**Background**

Steel fabricators cut flat parts from full sheets all day. They run their machines themselves and pay for every repair. They need a CNC plasma cutting table for sheets of 1500 x 3000 mm. We expect to build 120 a year.

**Goals**

- Cut anywhere on a full sheet, up to 25 mm thick (880 kg).
- Move at 15 m/min along and across the sheet, reached within 0.2 s, and at 3 m/min in torch height.
- Hold cut parts to ±0.5 mm.
- Find the sheet's surface before each pierce.
- Clear the thickest sheet by at least 70 mm when moving between cuts.
- If the torch strikes a tipped-up part, it gives way below 150 N at its tip, stops the machine and resets by hand.
- One person removes 100 kg of slag at a time, pulling no more than 200 N.
- The operator replaces whatever the arc wears, without tools.

**Constraints**

- Sheet lies 600 to 800 mm above the floor.
- Floor space while cutting: 2.9 x 4.4 m. Mass: at most 1600 kg, moved by fork truck.
- Extraction line: 250 mm bore, about 1 m³/s.
- Torch: 105 A, 35 mm barrel, 390 mm long, 2.3 kg with its lead; the lead's connector is 35 mm across. Plasma source and control cabinet stand apart and are supplied separately.
- Sparks, hot slag and conductive dust; one shift a day.
- Safety distances to ISO 13857 and ISO 13854.
- Factory cost: at most €6,500 without source and cabinet.
- The maker cuts, forms, welds, machines, grinds and coats metal, and has regular suppliers for castings, forgings, plastics, rubber, electronics and catalogue parts.

# The design

**What the sheet and the arc ask for**

A 25 mm sheet weighs 1.5 x 3.0 x 0.025 x 7,850 = 883 kg; the brief's 880 kg press down with 8.6 kN. It lies still and the torch moves. The moving parts are estimated at 207 kg, of which the head is 35 kg. Reaching 0.25 m/s in 0.2 s takes 207 x 1.25 = 259 N.

**Decisions**

1. **Moving gantry over a fixed bed.** A moving table 3.4 m long with 3 m of travel needs 6.4 m of floor; we have 4.4 m. The bed is 3,700 x 1,840 mm with an opening of 3,400 x 1,540.

2. **Welded tube frame.** At 120 a year, castings would need patterns and heavy machining. The rim is 150 x 150 x 5 tube on six posts. Only the rail and rack seats are ground after welding, which suits the cost limit better than machining the whole frame.

3. **Slats in three fields.** Sixty 3 mm slats stand in loose carriers, 4 mm thick with 60 mm left under the slots. One field over the whole length would put about 2,930 N on an inner carrier: 2,930 x 3,400 / 8 / 2,400 mm³ = 520 MPa, far past yield. Two cross tubes cut the span to 1,100 mm, the load to 1,075 N and the stress to 62 MPa. Slats and carriers stay bare, because the cutting current returns through them.

4. **Fume drawn down through the bed.** The arc blows fume below the sheet, where a hood on the head would miss it. One 250 mm port serves the whole bed; zones would add dampers and controls. At 1 m³/s the empty opening of 5.24 m² sees only 0.19 m/s. A full sheet leaves 0.74 m² open, and there the air moves at 1.4 m/s.

5. **Two slag drawers, pulled from opposite sides.** Loose slopes lead slag into them. With 100 kg of slag a drawer weighs about 135 kg. Closed, it rolls at 1,324 x 0.05 = 66 N. Pulled out 1,000 mm, it levers on its rollers: 1,580 N down on the front pair and 256 N up on the rear, so the pull rises to 92 N.

6. **Rack drive on both sides.** A ball screw 3.5 m long with a 21 mm core whirls near 15.1 x 10⁷ x 21 / 3,500² = 260 rpm; a 10 mm lead needs 1,500. Driving one side only would rack the gantry with 259 N x 0.97 m = 251 N·m, or about 545 N sideways on each of the four long guide blocks, 230 mm apart. The long racks' teeth face down, out of the dust.

7. **One drive unit, used three times.** A NEMA 34 stepper drives a 20-tooth, module 1.5 pinion through a 3:1 belt. At cutting speed it gives 4.4 x 3 x 0.9 / 0.015 = 790 N, so the two long drives have 1,580 N for the 259 N needed. Open-loop motors must not lose steps, so we keep that reserve. Servos would correct errors but cost more. A direct pinion would step 94.2 / 3,200 = 0.029 mm; the belt brings this to 0.010 mm.

8. **Pinion sprung into the rack.** The drive swings on a pivot that lies on the pitch line, so rack thrust has no lever on it. The spring gives 20.4 N/mm x 12 mm = 245 N, and the arm makes that 245 x 150 / 70 = 525 N at the mesh. On the long axis the drive's weight takes off about 60 N. Rated thrust pushes the teeth apart with 790 x tan 20° = 288 N. At the 1,260 N peak it is 459 N, which leaves almost no reserve.

9. **Beam of 180 x 180 x 5 tube.** Sag does not set its size: the head bends it by about 0.01 mm. Its top must take a rail, a rack and a switch side by side, and its inside takes the leads. A second rail on the torch side steadies the head.

10. **Torch ahead of the beam.** The tip stands 270 mm from the beam's centre and the long guide blocks 120 mm the same way. The tip runs from 340 to 3,520 mm along the bed.

11. **Ball screw lifter, float and breakaway.** A 41 mm motor with a 35 mm brake on its back drives the 12 x 4 screw. It gives 0.2 x 2π x 0.9 / 0.004 = 283 N; slide and torch weigh about 40 N. The torch floats 10 mm on a small rail, and a switch reports touch. Two 290 N magnets hold the torch plate on three balls. Ignoring what the magnets lose over their 0.2 mm gap, it opens at the tip at 580 x 21 / 215 = 57 N outward and 580 x 21 / 173 = 70 N inward. Sideways it needs about 80 N before friction. A second switch reports the crash.

12. **Covers and leads.** Folded 1.5 mm sheet, and one 4 mm aluminium wall on the head, close off belts and motors, but for the vents in the hood and the motor covers. Each long pinion has a guard open only toward its rack. The head's leads run through one chain along the bed, up into the hollow beam and through a second chain to the head. The beam's 42 mm torch outlet passes the 35 mm connector. Motor, signal, stop and torch leads plug in at one plate on the bed; the earth and work leads bolt to tabs on the same side. Differing shells or pins keep a plug from fitting another kind, but the three motor plugs are alike, so each plug and its socket must be marked RIGHT, LEFT or CROSS, which the model doesn't show yet.

**Making**

- Frame and gantry: sawn tube and bar with laser-cut plate, MIG-welded and painted. Rail seats are ground in one setting; each upright's sole and beam seat are ground parallel.
- Panels and covers: laser-cut, folded and powder coated, with no press tools to pay off.
- Drawers: painted, since hot slag burns any coating and paint is easily touched up.
- Drive plates and lifter blocks: 6061 aluminium, to keep moving mass down. Bearing and spigot seats are cut in one set-up.
- Shafts and spacers: turned.
- Bought: guides, racks, pinions, belts, motors, ball screw, bearings, chains, ball units, rollers, duct coupling, switches and torch.

**Assembly and service**

1. Weld the bed, grind and drill the seats, paint and level.
2. Fit the front rollers, then the panels over shims, screwed from inside through the open top. Plug in the duct coupling.
3. Lay in slopes, carriers, wear strips and slats.
4. Fit racks, rails and blocks, then the uprights.
5. Set the beam on its dowels. It slides 3 mm either way at each end to suit the rails; square it, then clamp it.
6. Fit drives, head, lifter and torch.
7. Fit covers and chains, and lift the drawers in over their stops.

Slats, carriers, wear strips and slopes lift out by hand. A slackened draw screw frees a pinion, so that the axis can be pushed; the long axis has two to free.

**Check against the brief**

- Sheet reach: met, 1,500 x 3,180 mm. There is no spare width, so the sheet must lie centred. The opening lets it lie 20 mm off, so centring stops must be added.
- 880 kg sheet at rest: met, 62 MPa in the carriers from the sheet and about 10 more from the slats' own weight, against a yield of 235 MPa. The ball units' load rating for rolling it in is to be confirmed.
- Speeds and 0.2 s start: met by the drive ratings at full speed: 1,580 N for 259 N along the bed, 790 N for 35 x 1.25 = 44 N across it, and 283 N for 40 N in height.
- ±0.5 mm: to be tested, above all on hard starts. The mesh spring is at its limit only at the motors' 1,260 N peak; a 0.2 s start takes about 130 N a side.
- Finding the surface: to be tested.
- Clearance: met, 80 mm from a 25 mm sheet to the screw heads under the head.
- Breakaway below 150 N: to be tested with friction. The cabinet must stop the machine on the crash switch's signal; the reset by hand is to be tried.
- Slag: pull to be tested. It comes to 92 N with the slag spread evenly and a rolling friction of 0.05, and to 145 N with the slag's centre 400 mm forward. Pulled out 1,250 mm, a drawer heaped like that would take 253 N. The stop screws therefore end the travel at 1,000 mm, but slag must be raked from 250 mm deeper under the bed. The slopes lie at only 26.6°, so slag must be raked down.
- Wear parts without tools: met for slats, carriers, wear strips and slopes. The slotted bars that hold the carriers are welded in, and beside the cross tubes they would lie open to the arc. The loose wear strips are therefore 80 mm wide and cover tube and bars, which measure 66 mm together; two keys under each strip sit between the bars and keep it in place. The bars at the bed's ends lie at least 22 mm outside the torch's reach. Torch tip parts are to be tested: with the lift at its top, the retaining cap is inside the head.
- Sheet height: met, 690 mm.
- Floor space: met, 2.56 x 3.92 m over the gantry's sweep.
- Mass: met by estimate. The pieces add up to about 1,370 kg. Fork stirrups are welded under the sides. Forks must reach under both from the side without the cable tray; past the rail ledge that takes at least 1.9 m.
- Extraction: to be tested. The port has the line's 250 mm bore but ends flush with the panel, where the line would find no hold, so a plug-in coupling stands 80 mm out of it. Airflow is weak on an open bed, so bare areas must be covered.
- Torch fit: met, clamps bored 35 mm.
- ISO 13857 and 13854: missed. The hood's 66 mm vents call for 850 mm to the belt, which runs about 250 mm behind them; they need grilles. At the ends of travel the long buffers come within 1 mm of the shoes and the cross buffers within 2.5 mm of their posts, where a finger needs 25 mm; these gaps must be shrouded. The rest is to be assessed on the built machine.
- Sparks and conductive dust: not shown. The motors' covers have open vents, so filters or sealed motors must be chosen.
- Cost: not costed; the parts must be priced against the €6,500 before release. Steppers, a shared drive unit, folded sheet and local grinding serve it.

One more trade-off: the parked head covers 120 mm of a centred full sheet; a sheet set at the far end of the reach clears it by 50 mm. And one hazard: a ball screw can run back under load, so without a brake the torch could sink when power is lost, while fingers are at its hot tip. Slide and torch turn the screw with 40 x 0.004 / 2π = 0.025 N·m; the lifter motor's brake holds 0.4 N·m. A spring closes it whenever the power is off, and the cabinet must feed it through the drive contactor, so that an emergency stop closes it too.

design.py (build123d, millimetres) builds the pieces and their assembly, and ends with product, the parts list, where each made piece names the folder of its shop programs. Its other words: bodies: what moves as one, the first standing still; joins: how the copies of a body hold; joints: a tree, each at 0 in the pose drawn; stops: copies that meet at the end of a range; loops: pins that close a linkage; couples: gears, screws, belts and cables; springs: their two ends; cables: drawn only; order: each copy with the way it comes from, and how far; show: about six seconds of the product at work; carries: the load of its use; yearly: how many are made in a year; spec: the ratings, loads, sizes and flows of such a product; drives: what moves each axis; tools: tool points with their payload. Part 1 of 5:

FILE: design.py
"""CNC plasma cutting table for sheets of 1500 x 3000: welded downdraught bed, rack-driven gantry and carriage, ball-screw torch lifter."""

import math
from functools import cache

from build123d import *
from build123d.topology import topo_explore_connected_faces


UP, DOWN, RIGHT, LEFT, BACK, FRONT = (0, 0, 1), (0, 0, -1), (1, 0, 0), (-1, 0, 0), (0, 1, 0), (0, -1, 0)
BOTH = (-1, 1)


def spots(way, points):
    """Places on a face that looks along way."""
    return [Plane(origin=p, z_dir=way).location for p in points]


def row(count, pitch):
    return [(k - (count - 1) / 2) * pitch for k in range(count)]


def grid(xs, ys, zs):
    return [(x, y, z) for x in xs for y in ys for z in zs]


# ---- Standards and stock
PITCH = {3: 0.5, 4: 0.7, 5: 0.8, 6: 1, 8: 1.25, 10: 1.5, 20: 2.5}  # ISO 261
CLEAR = {3: 3.4, 4: 4.5, 5: 5.5, 6: 6.6, 10: 11}  # ISO 273, medium
SINK = {3: 6.5, 5: 10, 6: 11}  # counterbores for ISO 4762
CAP_HEAD = {3: (5.5, 2.5), 4: (7, 3), 5: (8.5, 4), 6: (10, 5), 10: (16, 8)}  # ISO 4762: across, key
BUTTON_HEAD = {4: (7.6, 2.2, 2.5), 5: (9.5, 2.75, 3), 6: (10.5, 3.3, 4)}  # ISO 7380: across, high, key
SKIN, SHEET, PLATE = 1.5, 2, 12
WIDE_BEND = 3  # inside radius of trays and drawers; other bends, but for the fork stirrups', have one thickness
SEAM = 0.15  # half the gap at a folded corner
LEAD_IN = 0.5
EDGE_BREAK = 0.3  # on cut edges that a hand meets; brushed by hand where the piece is too large to tumble
HAND_HOLE = 50  # round holes wider than this have their edges broken too
SEAT_STOCK, FACING_STOCK = 0.5, 3  # taken off a welded seat by grinding, and by milling

GANTRY_Y, HEAD_X, TIP_Z = 2190, 245, 760
Y_TRAVEL, X_TRAVEL, Z_TRAVEL, FLOAT = 3180, 1500, 120, 10
Y_MIDDLE, TORCH_Y = 1660, 270  # the beam at mid-travel, and the torch from the beam: its tip runs from 340 to 3520, inside the well
CUT_HEIGHT, PIERCE_HEIGHT, PROBE_DEPTH = 2, 5, 8  # from the slat tips; the float takes up the probing stroke

# ---- Bed
BED_W, BED_L, BED_H = 1840, 3700, 700
RIM, POST, WALL = 150, 180, 5
FOOT_H, FOOT_FLARE, FOOT_LIFT, CHEEK_T, SOLE_T = 115, 42, 8, 8, 20
LEVEL_X, LEVEL_BOLT, PAD_D, PAD_H, PAD_SEAT, PAD_RECESS = 30, 50, 70, 7, 4, 21
SILL_W, SILL_H, SILL_WALL = 60, 120, 4
SILL_TOP, RIM_Z = FOOT_H + SILL_H, BED_H - RIM
END_SPAN, BAY = BED_W - 2 * POST, (BED_L - 3 * POST) / 2
POST_X, POST_Y, BAY_Y = (BED_W - POST) / 2, (BED_L - POST) / 2, (BAY + POST) / 2
STIRRUP_W, STIRRUP_T, STIRRUP_R, STIRRUP_Y = 240, 6, 8, 550
APRON_H, APRON_BACK, FORK_X, FORK_GUIDE_W = 58, 10, 520, 130
SEAL_W, SEAL_T, SEAL_IN, SEAL_SHORT = 12, 2, 17, 12  # foam tape of 3, as squeezed
PANEL_Z, PANEL_H, PANEL_PROUD, PANEL_DEEP, PANEL_LIP = (SILL_TOP + RIM_Z) / 2, RIM_Z - SILL_TOP - 2 * SEAL_T, 20, 45, 24
PANEL_SCREW_IN, PANEL_SCREW_ROWS, SHIM_W, SHIM_H, SHIM_T = 30, row(2, 190), 24, 220, 1.5
PORT_D, DUCT_L, DUCT_PLATE_W, DUCT_PLATE_T, DUCT_PLATE_Y = 250, 280, 340, 3, 25
DUCT_COUPLING_L, DUCT_COUPLING_T = 160, 1  # half of it stands out for the extraction line
BAFFLE_W, BAFFLE_H, BAFFLE_Y = 400, 220, 400
FLOOR_EDGE, FLOOR_T = 48, 1.2
BEARER_W, BEARER_H, BEARER_L, BEARER_Y = 12, 50, 1780, 321
RUNNER_W, RUNNER_H, RUNNER_T, RUNNER_L, RUNNER_Y, RUNNER_Z = 15, 30, 3, 1828, 328, SILL_TOP + BEARER_H
DRAWER_W, DRAWER_H, DRAWER_L, DRAWER_NOSE, DRAWER_Z, DRAWER_TRAVEL = 600, 60, 1836, 100, 263, 1000
DRAWER_RIBS, DRAWER_RIB_W, DRAWER_RIB_T, TRACK_H, TRACK_T, TRACK_L = row(4, 370), 25, 8, 30, 10, 1800
ROLLER_D, ROLLER_W, ROLLER_COLLAR, ROLLER_CORE, ROLLER_STUD, ROLLER_STUD_L, ROLLER_HOLE = 22, 12, 0.6, 14, 10, 23, 10.2  # track roller KR22
FRONT_W, FRONT_H, FRONT_DEEP, FRONT_Z, HANDLE_SPAN, OPENING_W, OPENING_H = 680, 138, 12, 324, 128, 654, 132
DRAWER_X = (BED_W - DRAWER_L) / 2 + FRONT_DEEP - SKIN
WHEEL_X, WHEEL_Z, ROLLER_X = -880, RUNNER_Z + RUNNER_T + ROLLER_D / 2, 870
LIFT_OVER, TILT_OVER = 1.8, 0.42  # raised so far, and its front tilted up by so many degrees, a drawer passes its stops
ROLLER_Z = WHEEL_Z - (TRACK_H + ROLLER_D) / 2
DRAWER_STOP_X = ROLLER_X - DRAWER_X - DRAWER_TRAVEL - CAP_HEAD[5][0] / 2 - math.sqrt(5 * (ROLLER_D - 5))  # where the head of an M5 screw meets the roller
WELL_X, MOUTH_Y, MOUTH_Z, HOPPER_FALL = BED_W / 2 - RIM, 292, 333, 0.5  # the slopes take all the height between slats and drawer
HOPPER_SLOPE = math.degrees(math.atan(HOPPER_FALL))
HOPPER_W, END_SLANT, RIDGE_SLANT, CARRIER_NOTCH, CARRIER_NOTCH_FROM = 1526, 578, 657, 8, 490
GABLE_HALF, GABLE_TOP, GABLE_LEDGE, FUME_SLOTS, FUME_Z = 815, 610, 25, row(7, 150), 515
HOPPER_RIB_L, HOPPER_RIB_H, HOPPER_RIB_T = 1480, 40, 4
HOPPER_RIBS = (Vector(RUNNER_Y - MOUTH_Y, RUNNER_Z + RUNNER_H - MOUTH_Z).rotate(Axis.Z, -HOPPER_SLOPE).X, 400)  # the lower one bears on the runner
FIELD, CROSS_W, CROSS_H, CROSS_TOP = 1100, 50, 100, 660
CARRIER_T, CARRIER_X, SLOT_W, SLOT_LEAD = 4, (-740, -280, 280, 740), 3.5, 2
CARRIER_PLAY, HOOK_L, HOOK_H, COMB_T, COMB_H, COMB_PROUD, COMB_SLOT = 1.5, 11, 24, 8, 40, 4, 4.6
WEAR_W, WEAR_T, WEAR_KEY_W, WEAR_KEY_L, WEAR_KEY_T, WEAR_KEYS = 80, 6, 45, 60, 3, row(2, 1000)
SLAT_T, SLAT_H, SLAT_TOP, SLAT_PITCH, SLATS, TOOTH_PITCH, TOOTH_H, TEETH = 3, 70, 690, 55, 20, 30, 22, 51
BALL_FLANGE, BALL_FLANGE_T, BALL_SCREW, BALL_D, BALL_Z = 62, 2, 22, 15, 9
STOP_BOX_H, STOP_BOX_HOLES, STOP_ENTRY_D, STOP_ENTRY_L, STOP_PLUGS = 52, row(2, 82), 30, 12, row(2, 14)
SIDE_BALLS, END_BALLS = row(7, (BED_L - RIM) / 6), row(4, (BED_W - RIM) / 3)

# ---- Guides and racks: HGR20 rail, HGH20CA block, module 1.5 rack 20 x 20
RAIL_W, RAIL_H, RAIL_PITCH, RAIL_SEAT, RAIL_SINK, RAIL_CAP_H = 20, 17.5, 60, 9, 9.5, 2.5
BLOCK_W, BLOCK_L, BLOCK_H, BLOCK_THREAD, NIPPLE_L = 44, 77.5, 30, 6, 12
BLOCK_HOLES = [(x, y) for x in row(2, 36) for y in row(2, 32)]
MODULE, PINION_TEETH, PRESSURE_ANGLE, BACKLASH, RACK = 1.5, 20, 20, 0.06, 20
RACK_PITCH, PINION_R, RACK_BACK = math.pi * MODULE, MODULE * PINION_TEETH / 2, RACK - MODULE
LONG_RAIL, LONG_RAIL_HOLES, LONG_RACK_TEETH = 3520, row(59, RAIL_PITCH), 743
CROSS_RAIL, CROSS_RAIL_HOLES, CROSS_RACK_TEETH = 1750, row(29, RAIL_PITCH), 363
RACK_HOLES, CROSS_RACK_LINE = row(18, 200), 10
SHOE_Y = 120  # guide blocks and home switches stand toward the torch, so that it reaches the port end
LEDGE_W, LEDGE_T, LEDGE_L, LEDGE_Y, LEDGE_Z, SEAT_MARGIN = 60, 15, 3532, Y_MIDDLE + SHOE_Y, 600, 2
LEDGE_RAIL_SEAT, LEDGE_RACK_SEAT = row(2, RAIL_W + 2 * SEAT_MARGIN), (-LEDGE_W / 2, RACK + SEAT_MARGIN - LEDGE_W / 2)
RAIL_X, RACK_OUT = (BED_W + LEDGE_W) / 2, (LEDGE_W - RACK) / 2
PINION_Z = LEDGE_Z - RACK_BACK - PINION_R
STOP_T, STOP_H, STOP_SPAN, STOP_HOLES, BUFFER, BUFFER_STUD, BUFFER_AT = 12, 26, (-29, 30), row(2, 40), 20, 10, (-10, 46.5)
NIPPLE_ROOM = 6  # from the middle of the rail to the neck of the end stop's ear

# ---- Gantry; heights of the upright are measured from the pinion
UPRIGHT_X, UPRIGHT_HALF = 990, 215
GAUGE_PLAY = 3  # each end of the beam slides so far either way on its seat
BEAM, BEAM_Z, BEAM_L = 180, 945, 2 * (UPRIGHT_X - GAUGE_PLAY)
BEAM_TOP = BEAM_Z + BEAM
HEEL, KNEE, SHOULDER, CROWN = (z - PINION_Z for z in (480, 690, 920, BEAM_TOP))
SHOE_W, SHOE_L, SHOE_T, SHOE_Z, LONG_BLOCKS = 62, 310, 15, LEDGE_Z + LEDGE_T + BLOCK_H, row(2, 230)
GUSSET_LIFT = 32  # leaves room for a finger over the end stop (ISO 13854)
SEAT_L, BEAM_PAD, BEAM_PAD_T = 165, (155, 150), 15 - SEAT_STOCK
SEAT_Z, SEAT_X = BEAM_Z - BEAM_PAD_T - PLATE, UPRIGHT_X - SEAT_L / 2
SHOE_SOLE = (-BLOCK_W / 2 - SEAT_MARGIN, RAIL_X - UPRIGHT_X + SHOE_W)  # ground from, to
SEAT_FACE = (-SEAT_L / 2, BEAM_PAD[0] / 2 + GAUGE_PLAY)  # ground from, to
SEAT_BOLTS, SEAT_SLOT, SEAT_WASHER_T, DOWEL_D, DOWEL_L = grid(row(2, 110), row(2, 90), [0]), 12, 2, 8, 24
DOWEL_TIGHT, DOWEL_SLIP = DOWEL_D - 0.02, DOWEL_D + 0.1
GUARD_W, GUARD_H, GUARD_DEEP, GUARD_DROP = 64, 42, 40, 11
WINDOW_Z = 995
LUG_L, LUG_W, LUG_T, LUG_HOLE, LUG_Y, LUG_UP = 32, 24, 8, 18, 125, 16
HOUSING_X, HOUSING_HALF, CAP_HALF, CAP_H, CAP_DEEP = 1140, 265, 93, 198, 170
HOUSING_DEEP = HOUSING_X - UPRIGHT_X - PLATE - SKIN
BACK_EDGE = [(186, HEEL), (186, KNEE + 40), (100, KNEE + 200)]
INLET_W, INLET_FROM, TRIM_T, TRIM_LAP = 24, 35, 2, 5
CAP_SLOPE = math.degrees(math.atan2(HOUSING_DEEP, CAP_H))
BULGE_TIP, BULGE_BASE, BULGE_DEEP = (124, 136), (250, 340), 142
PAD_W, PAD_T, TOP_RAIL_Y, FACE_RAIL_Z, CROSS_PINION_Y = 25, 8, 60, 985, 10
STOP_POST, STOP_POST_W, STOP_POST_H, STOP_POST_X, STOP_POST_Y, STOP_POST_SUNK = 25, 40, 55, 925, 30, 12
STRIKER_L, GUARD_TAB, GUARD_TAB_GAP = 40, (1, 44), 4
CROSS_SWITCH, CROSS_SWITCH_HOLES, CROSS_SWITCH_H, SWITCH_LEAD_X, SWITCH_LEAD_D = (-765, -62), row(2, 56), 20, -60, 10

# ---- Cable chains and trays
LINK, LINK_H, LINK_W, LINK_ROOM, LINK_STUD, LINK_PIN, LINK_PLAY, LINK_BEND = 74, 54, 95, 75, 26, 22, 0.25, 46
CHAIN_R, CHAIN_END, CHAIN_FLANGE, CHAIN_WEB = 97, 82, 80, 4
ANCHOR_HOLES, TOW_HOLES = [(-62, y) for y in row(2, 50)], row(2, 67)
CROSS_LINKS, CROSS_ANCHOR, CROSS_CHAIN_Y, CROSS_RISE = 17, -222, -160, 317
LONG_LINKS, LONG_ANCHOR, LONG_CHAIN_X, LONG_RISE, LONG_TOW_Y = 28, 1780, 1060, 200, 20
CROSS_TRAY_L, CROSS_TRAY_W, CROSS_TRAY_H, CROSS_TRAY_Z = 1936, 130, 67, 1045
LONG_TRAY_L, LONG_TRAY_W, LONG_TRAY_H, LONG_TRAY_X, LONG_TRAY_Z = 2260, 190, 50, 1020, 205
ARM_W, ARM_T, CROSS_ARMS, CROSS_ARM_HOLE = 50, 8, row(4, 580), 14
LONG_ARM_L, LONG_ARMS, LONG_ARM_HOLES = 190, [100 + 710 * k for k in range(4)], (35, 75)
CROSS_CHAIN_Z, LONG_CHAIN_Z = CROSS_TRAY_Z + SHEET + LINK_H / 2, LONG_TRAY_Z + SHEET + LINK_H / 2
OUTLETS, OUTLET_D = [-40 + 45 * k for k in range(4)], 22
TORCH_OUTLET, TORCH_OUTLET_D = (155, 1082), 42  # its grommet passes the torch lead's central connector, 35 across
HANGER_T, HANGER_Y, HANGER_HOLES, RISER_Y = 3, LONG_TOW_Y + CHAIN_END, [(45, 505), (75, 505)], 165
SOCKET_PLATE_W, SOCKET_PLATE_H, SOCKET_PLATE_T, SOCKET_FOOT, SOCKET_WELL = 176, 135, 4, 28, 6
EARTH_TAB_L, EARTH_TAB_Z, EARTH_LUG_T, EARTH_WASHER_T, WORK_TAB_W, WORK_TAB_Y, WORK_STUD_X = 70, 290, 1, 0.7, 40, -55, 40
SOCKET_THREAD, GLAND_THREAD, GLAND_L = 12, 10, 24
SOCKETS = [(x, z) for z in (45, 90) for x in row(4, 42)]  # the last takes the torch lead
SOCKET_CODES = {"Motor socket": (20, 4), "Lifter socket": (16, 6), "Gantry socket": (12, 5), "Head socket": (12, 6), "Stop socket": (16, 2)}  # shell, pins: no plug fits another kind

# ---- Rack drive, three alike: z along the pinion shaft from the face it is mounted on, y toward the rack
BELT_PITCH, BELT_W, BELT_T, PITCH_LINE, SMALL_TEETH, LARGE_TEETH, BELT_CENTRES = 5, 15, 1.7, 0.57, 20, 60, 133.7  # HTD 475-5M-15
PINION_W, PINION_BORE, PINION_FACE, PINION_HUB_D, PINION_HUB_L = 18, 15, -23, 25, 14
JOURNAL, BEARING_D, BEARING_W, BEARING_CLEAR, PULLEY_BORE, COLLAR_D, COLLAR_W = 15, 32, 9, 27, 17, 20, 3  # bearing 6002
THRUST, SPACER_L, SPACER_D, SPIGOT_D, SPIGOT_L = 2, 38, 14, 10, 3
BEARING_SEAT, BEARING_SLIP = BEARING_D - 0.02, BEARING_D + 0.01  # N7, H7
DRIVE_TOP, SPIGOT_FIT = THRUST + PLATE, SPIGOT_D - 0.04
MOTOR_PLATE_Z = DRIVE_TOP + SPACER_L
MOTOR_Z, PULLEY_W, HUB_L = MOTOR_PLATE_Z + PLATE, 20, 12
PULLEY_Z = DRIVE_TOP + COLLAR_W + HUB_L
PINION_KEY, PULLEY_KEY = (5, 28, 3, PINION_FACE - 1), (5, 25, 3, PULLEY_Z + 3)  # DIN 6885: wide, long, sunk, middle
SPACERS, PIVOT, GUIDES = [(x, y) for x in row(2, 88) for y in (-40, 70)], (-70, PINION_R), [(72, -10), (-70, 70)]
PIVOT_D, PIVOT_L, PIVOT_THREAD, BUSH_D, END_PLAY = 10, 16, 13, 13, 0.1  # ISO 7379
GUIDE_WASHER_T, PIVOT_SHIM_D = 1.5, 16  # the bush's flange is as thick as a guide washer
PIVOT_SHIM_T = PIVOT_L - DRIVE_TOP - GUIDE_WASHER_T  # DIN 988, under each shoulder screw's head: picked in steps of 0.1, up to 1, for 0.05 to 0.15 of end play
GUIDE_SLOTS = [(80, 6, 3), (180, 3, 1)]  # angle, room to swing out of mesh, room to follow wear
DRAW_X, DRAW_HOLE, ARM_EDGE, SPRING_LUG_Y, SPRING_LUG, SPRING_LUG_L, SPRING_LUG_HOLES = 80, 10, 25, 36, 16, 36, row(2, 22)
MESH_SPRING, MESH_SWING, DRAW_WASHER = dict(wire=2.5, outer=15, active_coils=10, free_length=57, fitted_length=45), 3, 2
NEMA34 = dict(square=86, length=118, flange=10, pilot=73, holes=69.6, hole=6.5, shaft=14, reach=37)
NEMA23 = dict(square=56.4, length=76, flange=5, pilot=38.1, holes=47.14, hole=5.2, shaft=8, reach=21)  # 41 of motor and 35 of brake
TENSION_SLOT, WASHER_T, PLUG_L, PLUG_BACK = 6, 1.6, 24, 14
MOTOR_SLOTS = [(x, BELT_CENTRES + y) for x in row(2, NEMA34["holes"]) for y in row(2, NEMA34["holes"])]
SHAFT_NOSE, SHAFT_TAIL, SHAFT_THREAD = PINION_FACE - PINION_W + 0.5, MOTOR_PLATE_Z + BEARING_W, 11
PINION_FIT, JOURNAL_FIT, PULLEY_FIT = PINION_BORE - 0.02, JOURNAL + 0.01, PULLEY_BORE - 0.02
SLEEVE_L = DRIVE_TOP - BEARING_W - PINION_FACE - PINION_HUB_L
SHAFT = [  # the pinion shaft as (diameter, z)
    (PINION_FIT - 2 * LEAD_IN, SHAFT_NOSE), (PINION_FIT, SHAFT_NOSE + LEAD_IN), (PINION_FIT, DRIVE_TOP - BEARING_W - 1),
    (JOURNAL_FIT, DRIVE_TOP - BEARING_W), (JOURNAL_FIT, DRIVE_TOP), (COLLAR_D, DRIVE_TOP), (COLLAR_D, DRIVE_TOP + COLLAR_W), (PULLEY_FIT, DRIVE_TOP + COLLAR_W),
    (PULLEY_FIT, MOTOR_PLATE_Z), (JOURNAL_FIT, MOTOR_PLATE_Z), (JOURNAL_FIT, SHAFT_TAIL - LEAD_IN), (JOURNAL_FIT - 2 * LEAD_IN, SHAFT_TAIL)]

# ---- Carriage and head cover: x from the middle of the head, y from the middle of the beam
HEAD_W, HEAD_FRONT, HEAD_REAR, HEAD_TOP, HEAD_EAVE, HEAD_RIDGE, HEAD_CHIN, HEAD_FOOT = 200, -210, 400, 1510, 1440, -80, 1148, 800
HEAD_WALL_T = 4
VENTS, VENT_D = [(-30, 100), (25, 52)], 66  # across, and up the slope
DECK_Z, BACK_Y, BACK_T, BACK_TOP = BEAM_TOP + PAD_T + BLOCK_H, BEAM / 2 + PAD_T + BLOCK_H, 15, 1380
CROSS_BLOCKS, BLOCK_GRIP, DECK_SCREWS = row(2, 120), 7, row(4, 54)
WALL_SCREWS_Y, WALL_SCREWS_Z = (-170, 90), (840, 1340)
EARTH_ENTRY, EARTH_ENTRY_D = 26, 10
BOARD_W, BOARD_H, BOARD_T, STANDOFF = 80, 56, 1.6, 8
BOARD_HOLES = [(x, y) for x in row(2, 70) for y in row(2, 46)]
BOARD_TRUNK, BOARD_INPUTS = (0, 18), [(x, -18) for x in row(3, 19)]
GANTRY_BOARD, HEAD_BOARD = (-45, 835), (-30, 1312)
BOX_W, BOX_H, BOX_DEEP, BOX_WALL, BOX_LID, BOX_GLAND_Z, BOX_GLAND_L, STANDOFF_STUD = 110, 86, 44, 2.5, 3, 31, 16, 8
LID_HOLES = [(x, y) for x in row(2, BOX_W - 12) for y in row(2, BOX_H - 12)]
SPATTER_W, SPATTER_L, SPATTER_LIP, SPATTER_SCREWS, TORCH_WINDOW = 196, 268, 16, row(3, 70), (100, 84)
TORCH_LEAD_D, LEAD_CLIP_T, LEAD_CLIP_HOLE = 14, 1.5, 16

# ---- Torch lifter: its blocks are measured from the ball screw
BASE_W, BASE_T, BASE_Z, SCREW_OUT, LIFTER_W, LIFTER_HALF = 156, 10, 816, 31, 116, 22
SCREW_Y = BACK_Y + BACK_T + BASE_T + SCREW_OUT
FOOT_BLOCK_H, BEARING_BLOCK_Z, BEARING_BLOCK_H, MOUNT_Z, MOUNT_H = 16, 1050, 20, 1110, 16
BEARING_TOP, LIFTER_TOP = BEARING_BLOCK_Z + BEARING_BLOCK_H, MOUNT_Z + MOUNT_H
ROD_D, RODS, ROD_SEAT, BLOCK_SCREWS, BASE_GRIP = 16, row(2, 76), 8, row(2, 90), 4
BASE_SCREWS = [(x, z) for x in row(2, 136) for z in (850, 1090)]
BUSHING_D, SLIDE_H, SLIDE_Z = 28, 70, TIP_Z + 164  # LM16LUU
BUMPER_D, BUMPER_H = 26, 10
SCREW_D, SCREW_LEAD, NUT_D, NUT_FLANGE = 12, 4, 22, 8  # SFU1204
NUT_HOLES = [(16 * math.cos(math.radians(a)), 16 * math.sin(math.radians(a))) for a in (45, 135, 225, 315)]
SCREW_JOURNAL, SCREW_BEARING_D, SCREW_BEARING_W, SCREW_END = 8, 22, 7, 6.35  # bearing 608
SCREW_BEARING_SEAT, SCREW_BEARING_SLIP, SCREW_JOURNAL_FIT = SCREW_BEARING_D - 0.02, SCREW_BEARING_D + 0.01, SCREW_JOURNAL + 0.005  # N7, H7, k5
RETAINER_T, RETAINER_HOLES, COUPLING_Z, COUPLING_L = 3, row(2, 38), 1088, 30
KEEPER_T, KEEPER_HOLES = 4, [(x, y) for x in row(2, 102) for y in row(2, 30)]
SWITCH_D, SWITCH_L, SWITCH_GAP, SWITCH_NUT_H, HOME_FLAG_H = 8, 45, 1, 4, 6  # M8 x 1, flush, range 2
TOP_SWITCH, TOP_LEAD_Z, TOP_SWITCH_CLEAR = (42, BEARING_BLOCK_Z - BUMPER_H - KEEPER_T / 2), 1145, 16  # the upper keeper passes across its face
MINI_RAIL_HOLES, MINI_SEAT, MINI_H = row(2, 40), 5.5, 16  # MGN15C
MINI_HOLES = [(x, y) for x in row(2, 25) for y in row(2, 20)]
FLOAT_H, FLOAT_SPAN, FLOAT_SPRINGS, CRASH_X = SLIDE_H - FLOAT, (-52, 80), row(2, 28), 70
FLOAT_Y, FLOAT_GRIP = LIFTER_HALF + MINI_H + PLATE / 2, 6.5
FLOAT_SPRING = dict(wire=0.6, outer=7, active_coils=12, free_length=34, fitted_length=24)
SEAT_GAP, MAGNET_GAP = 1.5, 0.2  # from the torch plate to the float plate and the crash switch, and to the magnets
MAGNETS, MAGNET_D, MAGNET_H = row(2, 62), 32, 8
MAGNET_SUNK = MAGNET_H + MAGNET_GAP - SEAT_GAP
TOUCH_SWITCH, FLAG_D, FLAG_L = (MAGNETS[0], LIFTER_HALF + 11), 16, 10
SEAT_BALLS, SEAT_BALL_D, SEAT_BALL_SUNK = [(-43, -21), (43, -21), (0, 21)], 12, 7
SEAT_CONE = SEAT_BALL_D * (1 + math.sqrt(2)) - 2 * (SEAT_BALL_SUNK + SEAT_GAP)  # the mouth of a 90 degree cone that sits on its ball
TORCH_PLATE_T, TORCH_D, TORCH_L, CLAMP_W, CLAMP_H, CLAMP_NOSE, PINCH_Y, SLIT = 6, 35, 390, 52, 16, 35, 27, 2
PINCH_CLEAR = 32  # deeper than the plain shank of an ISO 4762 M5x50, which is 28
CLAMP_REACH = TORCH_Y - SCREW_Y - LIFTER_HALF - MINI_H - PLATE - SEAT_GAP - TORCH_PLATE_T
CLAMP_ROWS, CLAMP_SCREWS, CLAMP_SINK = row(2, 40), row(2, 32), 11.6
ROD_BORE, NUT_BORE, PILOT_BORE, SCREW_CLEAR = ROD_D + 0.02, NUT_D + 0.1, NEMA23["pilot"] + 0.1, 17
MAGNET_POCKET, SEAT_BALL_POCKET, SEAT_BALL_HOLE, SPRING_POCKET = MAGNET_D + 0.4, SEAT_BALL_D + 0.1, 5, FLOAT_SPRING["outer"] + 0.8

# ---- Hole patterns, each in its piece's own frame; the screws are placed from them too
POST_ROWS = [PANEL_Z - FOOT_H + z for z in PANEL_SCREW_ROWS]
POST_IN = PANEL_SCREW_IN - POST / 2
CORNER_TAPS = spots(BACK, grid([POST_IN], [POST / 2], POST_ROWS)) + spots(RIGHT, grid([POST / 2], [POST_IN], POST_ROWS))
MIDDLE_TAPS = [at for s in BOTH for at in spots((0, s, 0), grid([POST_IN], [s * POST / 2], POST_ROWS))]
LEDGE_RAIL_TAPS = spots(UP, grid(LONG_RAIL_HOLES, [0], [LEDGE_T]))
LEDGE_RACK_HOLES = spots(UP, grid(RACK_HOLES, [-RACK_OUT], [LEDGE_T + SEAT_STOCK]))
LEDGE_END_TAPS = [at for s in BOTH for at in spots((s, 0, 0), grid([s * LEDGE_L / 2], STOP_HOLES, [LEDGE_T / 2]))]
LEDGE_FLAG_TAPS = spots(FRONT, [(s * Y_TRAVEL / 2, -LEDGE_W / 2, LEDGE_T / 2) for s in BOTH])
PAD_TAPS = spots(UP, grid(CROSS_RAIL_HOLES, [0], [PAD_T]))
PAD_RACK_TAPS = PAD_TAPS[::2]
DRAWER_STOP_TAP = spots(DOWN, [(DRAWER_STOP_X, 0, -TRACK_H / 2)])
BALL_HOLES = spots(UP, [(s * BALL_SCREW, s * BALL_SCREW, BALL_FLANGE_T) for s in BOTH])
BLOCK_TAPS = spots(UP, [(x, y, BLOCK_H) for x, y in BLOCK_HOLES])
RACK_TAPS = spots(BACK, grid(RACK_HOLES, [RACK_BACK], [0]))
HANDLE_TAPS = spots(DOWN, grid(row(2, HANDLE_SPAN), [0], [0]))
PIVOT_TAPS = spots(UP, [PIVOT, *GUIDES])
SPRING_LUG_TAPS = spots(UP, [(DRAW_X + x, SPRING_LUG_Y) for x in SPRING_LUG_HOLES])
HOME_TAPS = spots(UP, [(s * SHOE_Y, LEDGE_Z + LEDGE_T / 2 - PINION_Z, PLATE) for s in (1, -1)])  # for the right upright, and for the left
PINION_TAPS = [Rot(0, 0, turn) * at for turn in (0, 90) for at in spots(RIGHT, [(PINION_HUB_D / 2, 0, PINION_W + PINION_HUB_L / 2)])]  # on the key, and square to it
HANGER_TAPS = spots(DOWN, [(y, z - PINION_Z, 0) for y, z in HANGER_HOLES])
DECK_DRIVE = Pos(0, CROSS_PINION_Y, PLATE) * Rot(0, 0, 180)
DECK_BACK_TAPS = spots(BACK, grid(DECK_SCREWS, [BACK_Y], [PLATE / 2]))
DECK_WALL_TAPS = [at for s in BOTH for at in spots((s, 0, 0), grid([s * HEAD_W / 2], WALL_SCREWS_Y, [PLATE / 2]))]
DECK_FLAG_TAP = spots(DOWN, [(CROSS_SWITCH[0] + X_TRAVEL / 2, CROSS_SWITCH[1], 0)])
BACK_WALL_TAPS = [at for s in (1, -1) for at in spots((s, 0, 0), [(s * HEAD_W / 2, z - HEAD_FOOT, BACK_T / 2) for z in WALL_SCREWS_Z])]
BACK_BASE_TAPS = spots(UP, [(x, z - HEAD_FOOT, BACK_T) for x, z in BASE_SCREWS])
EARTH_TAP = spots(UP, [(-45, CROSS_CHAIN_Y, PLATE)])
DECK_STRIKER_TAPS = [at for s in BOTH for at in spots((s, 0, 0), [(s * HEAD_W / 2, STOP_POST_Y, PLATE / 2)])]
BACK_FOOT_TAPS = spots(FRONT, grid(SPATTER_SCREWS, [0], [BACK_T / 2]))
BACK_CLIP_TAP = spots(BACK, [(-LEAD_CLIP_HOLE, BACK_TOP - HEAD_FOOT, BACK_T / 2)])
STOP_POST_HOLES = spots(UP, grid([0], row(2, 22), [STOP_POST_H]))
BASE_BLOCK_HOLES = spots(DOWN, grid(BLOCK_SCREWS, [FOOT_BLOCK_H / 2, BEARING_BLOCK_Z + BEARING_BLOCK_H / 2 - BASE_Z, MOUNT_Z + MOUNT_H / 2 - BASE_Z], [0]))
PINCH_HOLE = spots(RIGHT, [(CLAMP_W / 2, PINCH_Y, CLAMP_H / 2)])
UPRIGHT_EARTH_TAPS = [Pos(55, z - PINION_Z, PLATE) * Rot(0, 0, turn) for z, turn in ((790, 180), (830, -90))]
BED_EARTH_TAPS = [Pos(x, 0, ARM_T) * Rot(0, 0, -90) for x in (52, 25)]  # the second takes the earth lead from the cabinet


# ==== Features that many pieces share; each works on the part being built


def outline(points, radius=0):
    """A polygon's sketch, its corners rounded."""
    with BuildSketch() as sketch:
        Polygon(*points, align=None)
        if radius:
            fillet(sketch.vertices(), radius)
    return sketch.sketch


def oblong(w, h, x=0, y=0):
    """A rectangle's corners, clockwise from the lower left."""
    return [(x - w / 2, y - h / 2), (x - w / 2, y + h / 2), (x + w / 2, y + h / 2), (x + w / 2, y - h / 2)]


def mirrored(half):
    """A whole outline, clockwise, from its right half given upward."""
    return [(-x, y) for x, y in half] + half[::-1]


def plate(points, thick, radius=0, plane=Plane.XY, mode=Mode.ADD):
    extrude(plane * outline(points, radius), thick, dir=plane.z_dir, mode=mode)


def block(xs, ys, zs, mode=Mode.ADD):
    with Locations((xs[0], ys[0], zs[0])):
        Box(xs[1] - xs[0], ys[1] - ys[0], zs[1] - zs[0], align=Align.MIN, mode=mode)


def turned(profile):
    """Revolves (diameter, z) points about z."""
    revolve(Plane.XZ * outline([(d / 2, z) for d, z in profile]), Axis.Z)


def bosses(places, d, high):
    with Locations(*places):
        Cylinder(d / 2, high, align=(Align.CENTER, Align.CENTER, Align.MIN))


def holes(places, d, deep):
    with Locations(*places):
        Cylinder(d / 2, deep, align=(Align.CENTER, Align.CENTER, Align.MAX), mode=Mode.SUBTRACT)


def sinks(places, d, deep):
    """Countersinks of 90 degrees, d across at the face."""
    with Locations(*places):
        Cone(d / 2 - deep, d / 2, deep, align=(Align.CENTER, Align.CENTER, Align.MAX), mode=Mode.SUBTRACT)


def seats(places, d, deep):
    """Bores with a lead-in."""
    holes(places, d, deep)
    sinks(places, d + 2 * LEAD_IN, 2 * LEAD_IN)


def blind_taps(places, d, deep):
    """Tapped holes, drilled three pitches deeper."""
    holes(places, d, deep)
    holes(places, round(d - PITCH[d], 1), deep + 3 * PITCH[d])


def counterbores(places, d, thick, grip):
    holes(places, CLEAR[d], thick)
    holes(places, SINK[d], thick - grip)


def hexagon(across, z, high, mode=Mode.ADD):
    with BuildSketch(Plane.XY.offset(z)) as sketch:
        RegularPolygon(across / 2, 6, major_radius=False)
    extrude(sketch.sketch, high, mode=mode)


def slots(points, long, wide, deep, angle=0, plane=Plane.XY, mode=Mode.SUBTRACT):
    with BuildSketch(plane) as sketch:
        with Locations(*points):
            SlotOverall(long, wide, rotation=angle)
    extrude(sketch.sketch, deep, mode=mode)


def tube(w, h, wall, length, plane=None):
    """Cold-formed hollow section to EN 10219, along x about the origin unless a plane is given."""
    with BuildSketch(plane or Plane.YZ.offset(-length / 2)) as section:
        RectangleRounded(w, h, 2 * wall)
        RectangleRounded(w - 2 * wall, h - 2 * wall, wall, mode=Mode.SUBTRACT)
    extrude(section.sketch, length)


def setback(angle, t, r=None):
    """From a bend's outer corner to where its radius starts."""
    return (t + (r or t)) * math.tan(math.radians(angle) / 2)


def flange(a, b, angle, leg, t, r=None, plane=Plane.XY):
    """Bends a flange up from the edge a to b, on its left; leg is its flat length or its outline (along, out). Gives the flange's plane."""
    a, b, outer = plane.from_local_coords(a), plane.from_local_coords(b), t + (r or t)
    root, wide = Plane(a, x_dir=b - a, z_dir=plane.z_dir), (b - a).length
    edge = root.location * Rot(90, 0, 0) * outline(oblong(wide, t, wide / 2, t / 2))
    revolve(edge, Axis(root.from_local_coords((0, 0, outer)), root.x_dir), angle)
    beyond = Plane(root.location * Pos(0, 0, outer) * Rot(angle, 0, 0) * Pos(0, 0, -outer))
    plate(leg if isinstance(leg, list) else oblong(wide, leg, wide / 2, leg / 2), t, plane=beyond)
    return beyond


def pan(corners, depths, t, r=None, rim=None, longer=None):
    """A folded pan by its outer sizes: corners clockwise, a depth for the side after each (0: no flange); rim, if the sides splay; longer, at corners where they reach further."""
    count, z = len(corners), Vector(UP)
    base, rim = [Vector(p) for p in corners], [Vector(p) for p in rim or corners]
    along = [(base[(k + 1) % count] - base[k]).normalized() for k in range(count)]
    out = [z.cross(way) for way in along]
    angles = [math.atan2(depths[k], (rim[k] - base[k]).dot(out[k])) if depths[k] else 0 for k in range(count)]
    backs = [setback(math.degrees(angle), t, r) for angle in angles]
    normals = [z * math.cos(angle) - way * math.sin(angle) for angle, way in zip(angles, out)]
    flat = [base[k] - along[k] * (backs[k - 1] / along[k].dot(out[k - 1])) - along[k - 1] * (backs[k] / along[k - 1].dot(out[k])) for k in range(count)]
    plate(flat, t)
    for k in (k for k in range(count) if depths[k]):
        slant = depths[k] / math.sin(angles[k])
        reach, ends = slant - t / math.tan(angles[k]), []
        for corner, other, inward in ((k, k - 1, 1), ((k + 1) % count, (k + 1) % count, -1)):
            trim = t * math.tan(math.radians(normals[k].get_angle(normals[other])) / 2) + SEAM if depths[other] else 0
            low, high = ((base[corner] + (rim[corner] - base[corner]) * (v / slant) - flat[k]).dot(along[k]) + inward * trim for v in (backs[k], reach))
            relief = (flat[corner] - flat[k]).dot(along[k]) + inward * t * bool(depths[other])
            ends.append((inward * max(inward * relief, inward * low), low, high, reach - backs[k] + (longer or {}).get(corner, 0)))
        (start, low0, high0, out0), (end, low1, high1, out1) = ends
        leg = [(low0 - start, 0), (low1 - start, 0), (high1 - start, out1), (high0 - start, out0)]
        flange(flat[k] + along[k] * start, flat[k] + along[k] * end, math.degrees(angles[k]), leg, t, r)


def deburred(blank, t, both=True):
    """A sheet piece with its cut edges broken on both skins, or only on the outer one; small holes and corner reliefs stay as cut."""
    def square(edge):
        a, b = (Face(face).normal_at(edge @ 0.5) for face in topo_explore_connected_faces(edge, piece.part))
        return abs(a.dot(b)) < 0.5

    with BuildPart() as piece:
        add(blank)
        skins = piece.faces().filter_by(lambda face: face.area > t * sum(edge.length for edge in face.edges()))
        if not both:
            skins = skins.filter_by(lambda face: face.normal_at().dot(face.center() - blank.center()) > 0)
        chamfer([edge for edge in skins.edges() if edge.length > (math.pi * HAND_HOLE if edge.is_closed else 3 * t) and square(edge)], EDGE_BREAK)
    return piece.part


# ==== The bed


def rim_beam(length, balls):
    """A mitred beam of the top frame, its outer side toward -y, tapped for the ball units."""
    with BuildPart() as beam:
        tube(RIM, RIM, WALL, length)
        for s in BOTH:
            split(bisect_by=Plane((s * (length - RIM) / 2, 0, 0), z_dir=(-s, -1, 0)))
        taps = [(x - BALL_SCREW, -BALL_SCREW) for x in balls[1:]] + [(x + BALL_SCREW, BALL_SCREW) for x in balls[1:-1]] + [(balls[0] + BALL_SCREW, -BALL_SCREW)]
        holes([(x, y, RIM / 2) for x, y in taps], 5, WALL)
    return beam.part


def make_side_beam():
    return rim_beam(BED_L, SIDE_BALLS)


def make_end_beam():
    return rim_beam(BED_W, END_BALLS)


def post(taps):
    with BuildPart() as piece:
        tube(POST, POST, WALL, RIM_Z - FOOT_H, Plane.XY)
        chamfer(piece.faces().filter_by(Axis.Z).edges(), EDGE_BREAK)
        holes(taps, 5, WALL)
    return piece.part


def make_corner_post():
    return post(CORNER_TAPS)


def make_middle_post():
    return post(MIDDLE_TAPS)


def make_side_sill():
    with BuildPart() as sill:
        tube(SILL_W, SILL_H, SILL_WALL, BAY)
    return sill.part


def make_cross_sill():
    with BuildPart() as sill:
        tube(SILL_W, SILL_H, SILL_WALL, END_SPAN)
    return sill.part


def make_cross_member():
    with BuildPart() as member:
        tube(CROSS_W, CROSS_H, WALL, BED_W - 2 * RIM)
    return member.part


def make_foot_cheek():
    with BuildPart() as cheek:
        high = FOOT_H - FOOT_LIFT - SOLE_T
        plate([(-POST / 2, 0), (-POST / 2, high), (POST / 2, high), (POST / 2 + FOOT_FLARE, 0)], CHEEK_T)
    return cheek.part


def make_foot_sole():
    with BuildPart() as sole:
        plate(oblong(POST + FOOT_FLARE, POST, FOOT_FLARE / 2), SOLE_T)
        holes([(LEVEL_X, 0, SOLE_T)], 20, SOLE_T)
    return sole.part


def make_levelling_pad():
    with BuildPart() as pad:
        turned([(0, 0), (PAD_D, 0), (PAD_D, PAD_H - 1), (PAD_D - 2, PAD_H), (0, PAD_H)])
        holes([(0, 0, PAD_H)], PAD_RECESS, PAD_H - PAD_SEAT)
    return pad.part


def make_fork_stirrup():
    with BuildPart() as stirrup:
        pan(oblong(STIRRUP_W, SILL_W), [FOOT_H - FOOT_LIFT, 0] * 2, STIRRUP_T, STIRRUP_R)
    return stirrup.part


def fork_apron_blank():
    """Under an end sill; its points keep a truck's forks in place."""
    points = [p for x in row(2, STIRRUP_W) for p in ((FORK_X + x - FORK_GUIDE_W / 2, -APRON_H), (FORK_X + x, FOOT_LIFT - FOOT_H), (FORK_X + x + FORK_GUIDE_W / 2, -APRON_H))]
    with BuildPart() as apron:
        plate(mirrored([*points, (END_SPAN / 2, -APRON_H), (END_SPAN / 2, 0)]), CHEEK_T)
    return apron.part


def make_fork_apron():
    return deburred(fork_apron_blank(), CHEEK_T)


def make_bearer():
    """Carries a runner, and the roller at the drawer's mouth."""
    with BuildPart() as bearer:
        plate(oblong(BEARER_L, BEARER_W), BEARER_H)
        holes(spots(BACK, [(ROLLER_X, BEARER_W / 2, ROLLER_Z - SILL_TOP)]), ROLLER_HOLE, BEARER_W)
    return bearer.part


def make_runner():
    """A channel: the drawer's rear wheel runs on its lower flange, and under its upper one when the drawer is out."""
    with BuildPart() as runner:
        block(row(2, RUNNER_L), row(2, RUNNER_H), (0, RUNNER_W))
        block(row(2, RUNNER_L), row(2, RUNNER_H - 2 * RUNNER_T), (RUNNER_T, RUNNER_W), Mode.SUBTRACT)
    return runner.part


def make_runner_end():
    """Shuts the side panel's opening behind a drawer."""
    with BuildPart() as end:
        plate(oblong(OPENING_W + 40, OPENING_H + 28), SHEET, 3)
    return end.part


def make_drawer_floor():
    with BuildPart() as floor:
        plate(oblong(BED_W - 2 * FLOOR_EDGE, 2 * BEARER_Y - BEARER_W), FLOOR_T)
    return floor.part


def make_end_floor():
    """Shuts the fume plenum from below, between an end sill and a drawer; y from the end of the bed."""
    with BuildPart() as floor:
        side, notch, far = BED_W / 2 - FLOOR_EDGE, END_SPAN / 2 - 1, BED_L / 2 - BAY_Y - BEARER_Y - BEARER_W / 2
        plate(mirrored([(notch, FLOOR_EDGE), (notch, POST + 1), (side, POST + 1), (side, far)]), FLOOR_T)
    return floor.part


def make_middle_floor():
    with BuildPart() as floor:
        side, notch, far = BED_W / 2 - FLOOR_EDGE, END_SPAN / 2 - 1, BAY_Y - BEARER_Y - BEARER_W / 2
        plate(mirrored([(side, -far), (side, -POST / 2 - 1), (notch, -POST / 2 - 1), (notch, POST / 2 + 1), (side, POST / 2 + 1), (side, far)]), FLOOR_T)
    return floor.part


def make_spark_baffle():
    with BuildPart() as baffle:
        pan(oblong(BAFFLE_W, 40, 0, 20), [0, 0, 0, BAFFLE_H], SHEET)
    return baffle.part


def make_duct():
    with BuildPart() as duct:
        add(ring(PORT_D + 2 * SHEET, PORT_D, DUCT_L))
        chamfer(duct.edges().filter_by(GeomType.CIRCLE), EDGE_BREAK)
    return duct.part


def make_duct_plate():
    with BuildPart() as holder:
        plate(oblong(DUCT_PLATE_W, RIM_Z - SILL_TOP), DUCT_PLATE_T)
        holes([(0, 0, DUCT_PLATE_T)], PORT_D + 2 * SHEET + 0.4, DUCT_PLATE_T)
    return holder.part


def hopper_plate(slant):
    """One slope of a slag hopper; y runs up from the mouth. It lies loose, and lifts out to be knocked clean and to open the plenum."""
    with BuildPart() as sheet:
        plate(oblong(HOPPER_W, slant, 0, slant / 2), SHEET, 3)
        for x in CARRIER_X:
            block((x - CARRIER_NOTCH / 2, x + CARRIER_NOTCH / 2), (CARRIER_NOTCH_FROM, slant), (0, SHEET), Mode.SUBTRACT)
    return sheet.part


def make_hopper_end():
    return hopper_plate(END_SLANT)


def make_hopper_ridge():
    return hopper_plate(RIDGE_SLANT)


def flat_bar(length, wide, high):
    with BuildPart() as bar:
        plate(oblong(length, wide), high)
    return bar.part


def make_hopper_rib():
    return flat_bar(HOPPER_RIB_L, HOPPER_RIB_T, HOPPER_RIB_H)


def make_hopper_side():
    """An upright wall with two ledges for the slopes; y runs up from the mouth. The fume leaves by its slots, and slag falls past them."""
    top, member_y = GABLE_TOP - MOUTH_Z, BAY_Y - (FIELD + CROSS_W) / 2
    with BuildPart() as gable:
        pan(mirrored([(MOUTH_Y, 0), (GABLE_HALF, HOPPER_FALL * (GABLE_HALF - MOUTH_Y)), (GABLE_HALF, top)]), [GABLE_LEDGE, 0, 0, 0, GABLE_LEDGE, 0], SHEET)
        slots([(x, FUME_Z - MOUTH_Z) for x in FUME_SLOTS], 120, 30, SHEET)
        for s in BOTH:
            plate(oblong(CROSS_W + 2, CROSS_H + 2, s * member_y, CROSS_TOP - CROSS_H / 2 - MOUTH_Z), SHEET, mode=Mode.SUBTRACT)
    return gable.part


def comb_slots(xs, wide, deep, thick):
    """Slots down from y = 0, each with a lead-in."""
    for x in xs:
        plate([(x + u, v) for u, v in mirrored([(wide / 2, -deep), (wide / 2, -SLOT_LEAD), (wide / 2 + SLOT_LEAD, 0)])], thick, mode=Mode.SUBTRACT)


def make_carrier_comb():
    """Welded across the well. The carriers hang in its slots, which are left bare to pass the cutting current to the frame."""
    with BuildPart() as comb:
        plate(oblong(2 * WELL_X - 4, COMB_H, 0, -COMB_H / 2), COMB_T)
        comb_slots(CARRIER_X, COMB_SLOT, COMB_PROUD + HOOK_H, COMB_T)
    return comb.part


def make_wear_strip():
    """Lies loose on the two combs beside a cross member, and takes the arc in place of all three."""
    return flat_bar(2 * WELL_X - 4, WEAR_W, WEAR_T)


def make_wear_key():
    """Welded under a wear strip; it sits between the combs and keeps the strip in place."""
    return flat_bar(WEAR_KEY_L, WEAR_KEY_W, WEAR_KEY_T)


def make_slat_carrier():
    end, shoulder = FIELD / 2 - CARRIER_PLAY, FIELD / 2 - HOOK_L
    with BuildPart() as carrier:
        plate(mirrored([(shoulder, -CROSS_H), (shoulder, -HOOK_H), (end, -HOOK_H), (end, 0)]), CARRIER_T)
        comb_slots(row(SLATS, SLAT_PITCH), SLOT_W, CROSS_TOP - SLAT_TOP + SLAT_H, CARRIER_T)
    return carrier.part


def make_slat():
    half, tip = TEETH * TOOTH_PITCH / 2, 1
    saw = [p for x in row(TEETH, TOOTH_PITCH) for p in ((x - tip, 0), (x + tip, 0), (x + TOOTH_PITCH / 2, -TOOTH_H))]
    with BuildPart() as slat:
        plate([(-half, -SLAT_H), (-half, -TOOTH_H), *saw, (half, -SLAT_H)], SLAT_T)
    return slat.part


def panel(span, proud):
    """A pan between two posts, screwed to them over shims from inside, through the open top of the bed."""
    wide = span - 2 * SHIM_T
    pan(oblong(wide, PANEL_H), [PANEL_DEEP + proud, PANEL_LIP + proud] * 2, SKIN)
    for s in BOTH:
        holes(spots((s, 0, 0), grid([s * wide / 2], PANEL_SCREW_ROWS, [PANEL_SCREW_IN + proud])), CLEAR[6], SKIN)


def make_panel_shim():
    """Its thickness is picked to suit the welded frame."""
    with BuildPart() as shim:
        plate(oblong(SHIM_W, SHIM_H), SHIM_T, 3)
        holes(grid([0], PANEL_SCREW_ROWS, [SHIM_T]), CLEAR[6], SHIM_T)
    return shim.part


def port_panel_blank():
    with BuildPart() as cover:
        panel(END_SPAN, PANEL_PROUD)
        holes([(0, 0, SKIN)], PORT_D + 2 * SHEET + 5, SKIN)
    return cover.part


def make_port_panel():
    return deburred(port_panel_blank(), SKIN)


def end_panel_blank():
    with BuildPart() as cover:
        panel(END_SPAN, PANEL_PROUD)
    return cover.part


def make_end_panel():
    return deburred(end_panel_blank(), SKIN)


def side_panel_blank():
    with BuildPart() as cover:
        panel(BAY, 0)
        plate(oblong(OPENING_W, OPENING_H, 0, FRONT_Z - PANEL_Z), SKIN, 3, mode=Mode.SUBTRACT)
    return cover.part


def make_side_panel():
    return deburred(side_panel_blank(), SKIN)


def make_drawer():
    """The slag tray, its front toward +x."""
    with BuildPart() as drawer:
        pan(oblong(DRAWER_L, DRAWER_W), [DRAWER_H, DRAWER_H, DRAWER_NOSE, DRAWER_H], SHEET, WIDE_BEND)
        holes(spots(RIGHT, grid([DRAWER_L / 2], row(2, HANDLE_SPAN), [FRONT_Z - DRAWER_Z])), CLEAR[5], SHEET)
        holes(spots(BACK, [(WHEEL_X, DRAWER_W / 2, WHEEL_Z - DRAWER_Z)]), CLEAR[ROLLER_STUD], DRAWER_W)
    return drawer.part


def make_drawer_rib():
    return flat_bar(DRAWER_W - 12, DRAWER_RIB_W, DRAWER_RIB_T)


def make_drawer_track():
    """Along each side of the tray: it carries the rear wheel and rides on the front roller. The stop screw under it lifts over that roller."""
    with BuildPart() as track:
        Box(TRACK_L, TRACK_T, TRACK_H)
        holes(spots(BACK, [(WHEEL_X, TRACK_T / 2, 0)]), ROLLER_HOLE, TRACK_T)
        blind_taps(DRAWER_STOP_TAP, 5, 12)
    return track.part


def make_drawer_front():
    with BuildPart() as front:
        pan(oblong(FRONT_W, FRONT_H), [FRONT_DEEP] * 4, SKIN)
        holes(HANDLE_TAPS, CLEAR[5], SKIN)
    return front.part

def make_rail_ledge():
    """The rail stands on one seat and the rack hangs under the other, toward -y; both seats are cut once the bed is welded."""
    ends = row(2, LEDGE_L)
    with BuildPart() as ledge:
        block(ends, row(2, LEDGE_W), (-SEAT_STOCK, LEDGE_T + SEAT_STOCK))
        block(ends, LEDGE_RAIL_SEAT, (LEDGE_T, LEDGE_T + SEAT_STOCK), Mode.SUBTRACT)
        block(ends, LEDGE_RACK_SEAT, (-SEAT_STOCK, 0), Mode.SUBTRACT)
        holes(LEDGE_RAIL_TAPS, 5, LEDGE_T + SEAT_STOCK)
        holes(LEDGE_RACK_HOLES, CLEAR[6], LEDGE_T + SEAT_STOCK)
        blind_taps(LEDGE_END_TAPS + LEDGE_FLAG_TAPS, 6, 15)
    return ledge.part


def make_end_stop():
    """Its ear holds the buffer in the way of the upright's shoe; the guide block's grease nipple passes under it as the buffer gives."""
    (inner, outer), (x, y), half, ear = STOP_SPAN, BUFFER_AT, STOP_H / 2, BUFFER / 2
    with BuildPart() as stop:
        plate([(inner, -half), (inner, y + ear), (x + ear, y + ear), (x + ear, y - ear), (-NIPPLE_ROOM, y - ear), (-NIPPLE_ROOM, half), (outer, half), (outer, -half)], STOP_T, 2)
        holes(grid(STOP_HOLES, [0], [STOP_T]), CLEAR[6], STOP_T)
        holes([(x, y, STOP_T)], 6, STOP_T)
    return stop.part


def tray_arm(length, taps):
    with BuildPart() as arm:
        plate(oblong(length, ARM_W, length / 2), ARM_T)
        holes(grid(taps, [0], [ARM_T]), 5, ARM_T)
    return arm.part


def make_long_tray_arm():
    return tray_arm(LONG_ARM_L, LONG_ARM_HOLES)


def make_cross_tray_arm():
    return tray_arm(CROSS_TRAY_W - 30, [CROSS_ARM_HOLE])


def make_earth_tab():
    with BuildPart() as tab:
        plate(oblong(EARTH_TAB_L, ARM_W, EARTH_TAB_L / 2), ARM_T)
        holes(BED_EARTH_TAPS, 6, ARM_T)
    return tab.part


def make_work_tab():
    """Its stud takes the work lead of the plasma source."""
    with BuildPart() as tab:
        plate(oblong(EARTH_TAB_L, WORK_TAB_W, EARTH_TAB_L / 2), ARM_T)
        holes([(WORK_STUD_X, 0, ARM_T)], 10, ARM_T)
    return tab.part


def long_tray_blank():
    with BuildPart() as tray:
        pan(oblong(LONG_TRAY_L, LONG_TRAY_W), [0, LONG_TRAY_H] * 2, SHEET, WIDE_BEND)
        holes([(x - LONG_TRAY_L / 2, LONG_TRAY_X - BED_W / 2 - y, SHEET) for x in LONG_ARMS for y in LONG_ARM_HOLES], CLEAR[5], SHEET)
        holes([(LONG_ANCHOR - LONG_TRAY_L / 2 - x, LONG_TRAY_X - LONG_CHAIN_X + y, SHEET) for x, y in ANCHOR_HOLES], CLEAR[5], SHEET)
    return tray.part


def make_long_tray():
    return deburred(long_tray_blank(), SHEET)


def make_socket_plate():
    """Where the leads from the cabinet and the plasma source plug in."""
    t, half = SOCKET_PLATE_T, SOCKET_PLATE_W / 2
    with BuildPart() as bracket:
        pan(mirrored([(half, 0), (half, SOCKET_PLATE_H)]), [0, 0, 0, SOCKET_FOOT + 14], t)
        holes([(x, z, t) for x, z in SOCKETS[:-1]], 16, t)  # M16 x 1
        holes([(*SOCKETS[-1], t)], 24, t)  # M24 x 1.5
        holes(spots(FRONT, [(LONG_TRAY_X - BED_W / 2 - x, 0, SOCKET_FOOT) for x in LONG_ARM_HOLES]), CLEAR[5], t)
    return bracket.part


# ==== The gantry


def drive_seat(at):
    """The holes that a rack drive needs in the plate that carries it."""
    holes([at], 40, PLATE)
    holes([at * tap for tap in PIVOT_TAPS], 8, PLATE)
    holes([at * tap for tap in SPRING_LUG_TAPS], 5, PLATE)
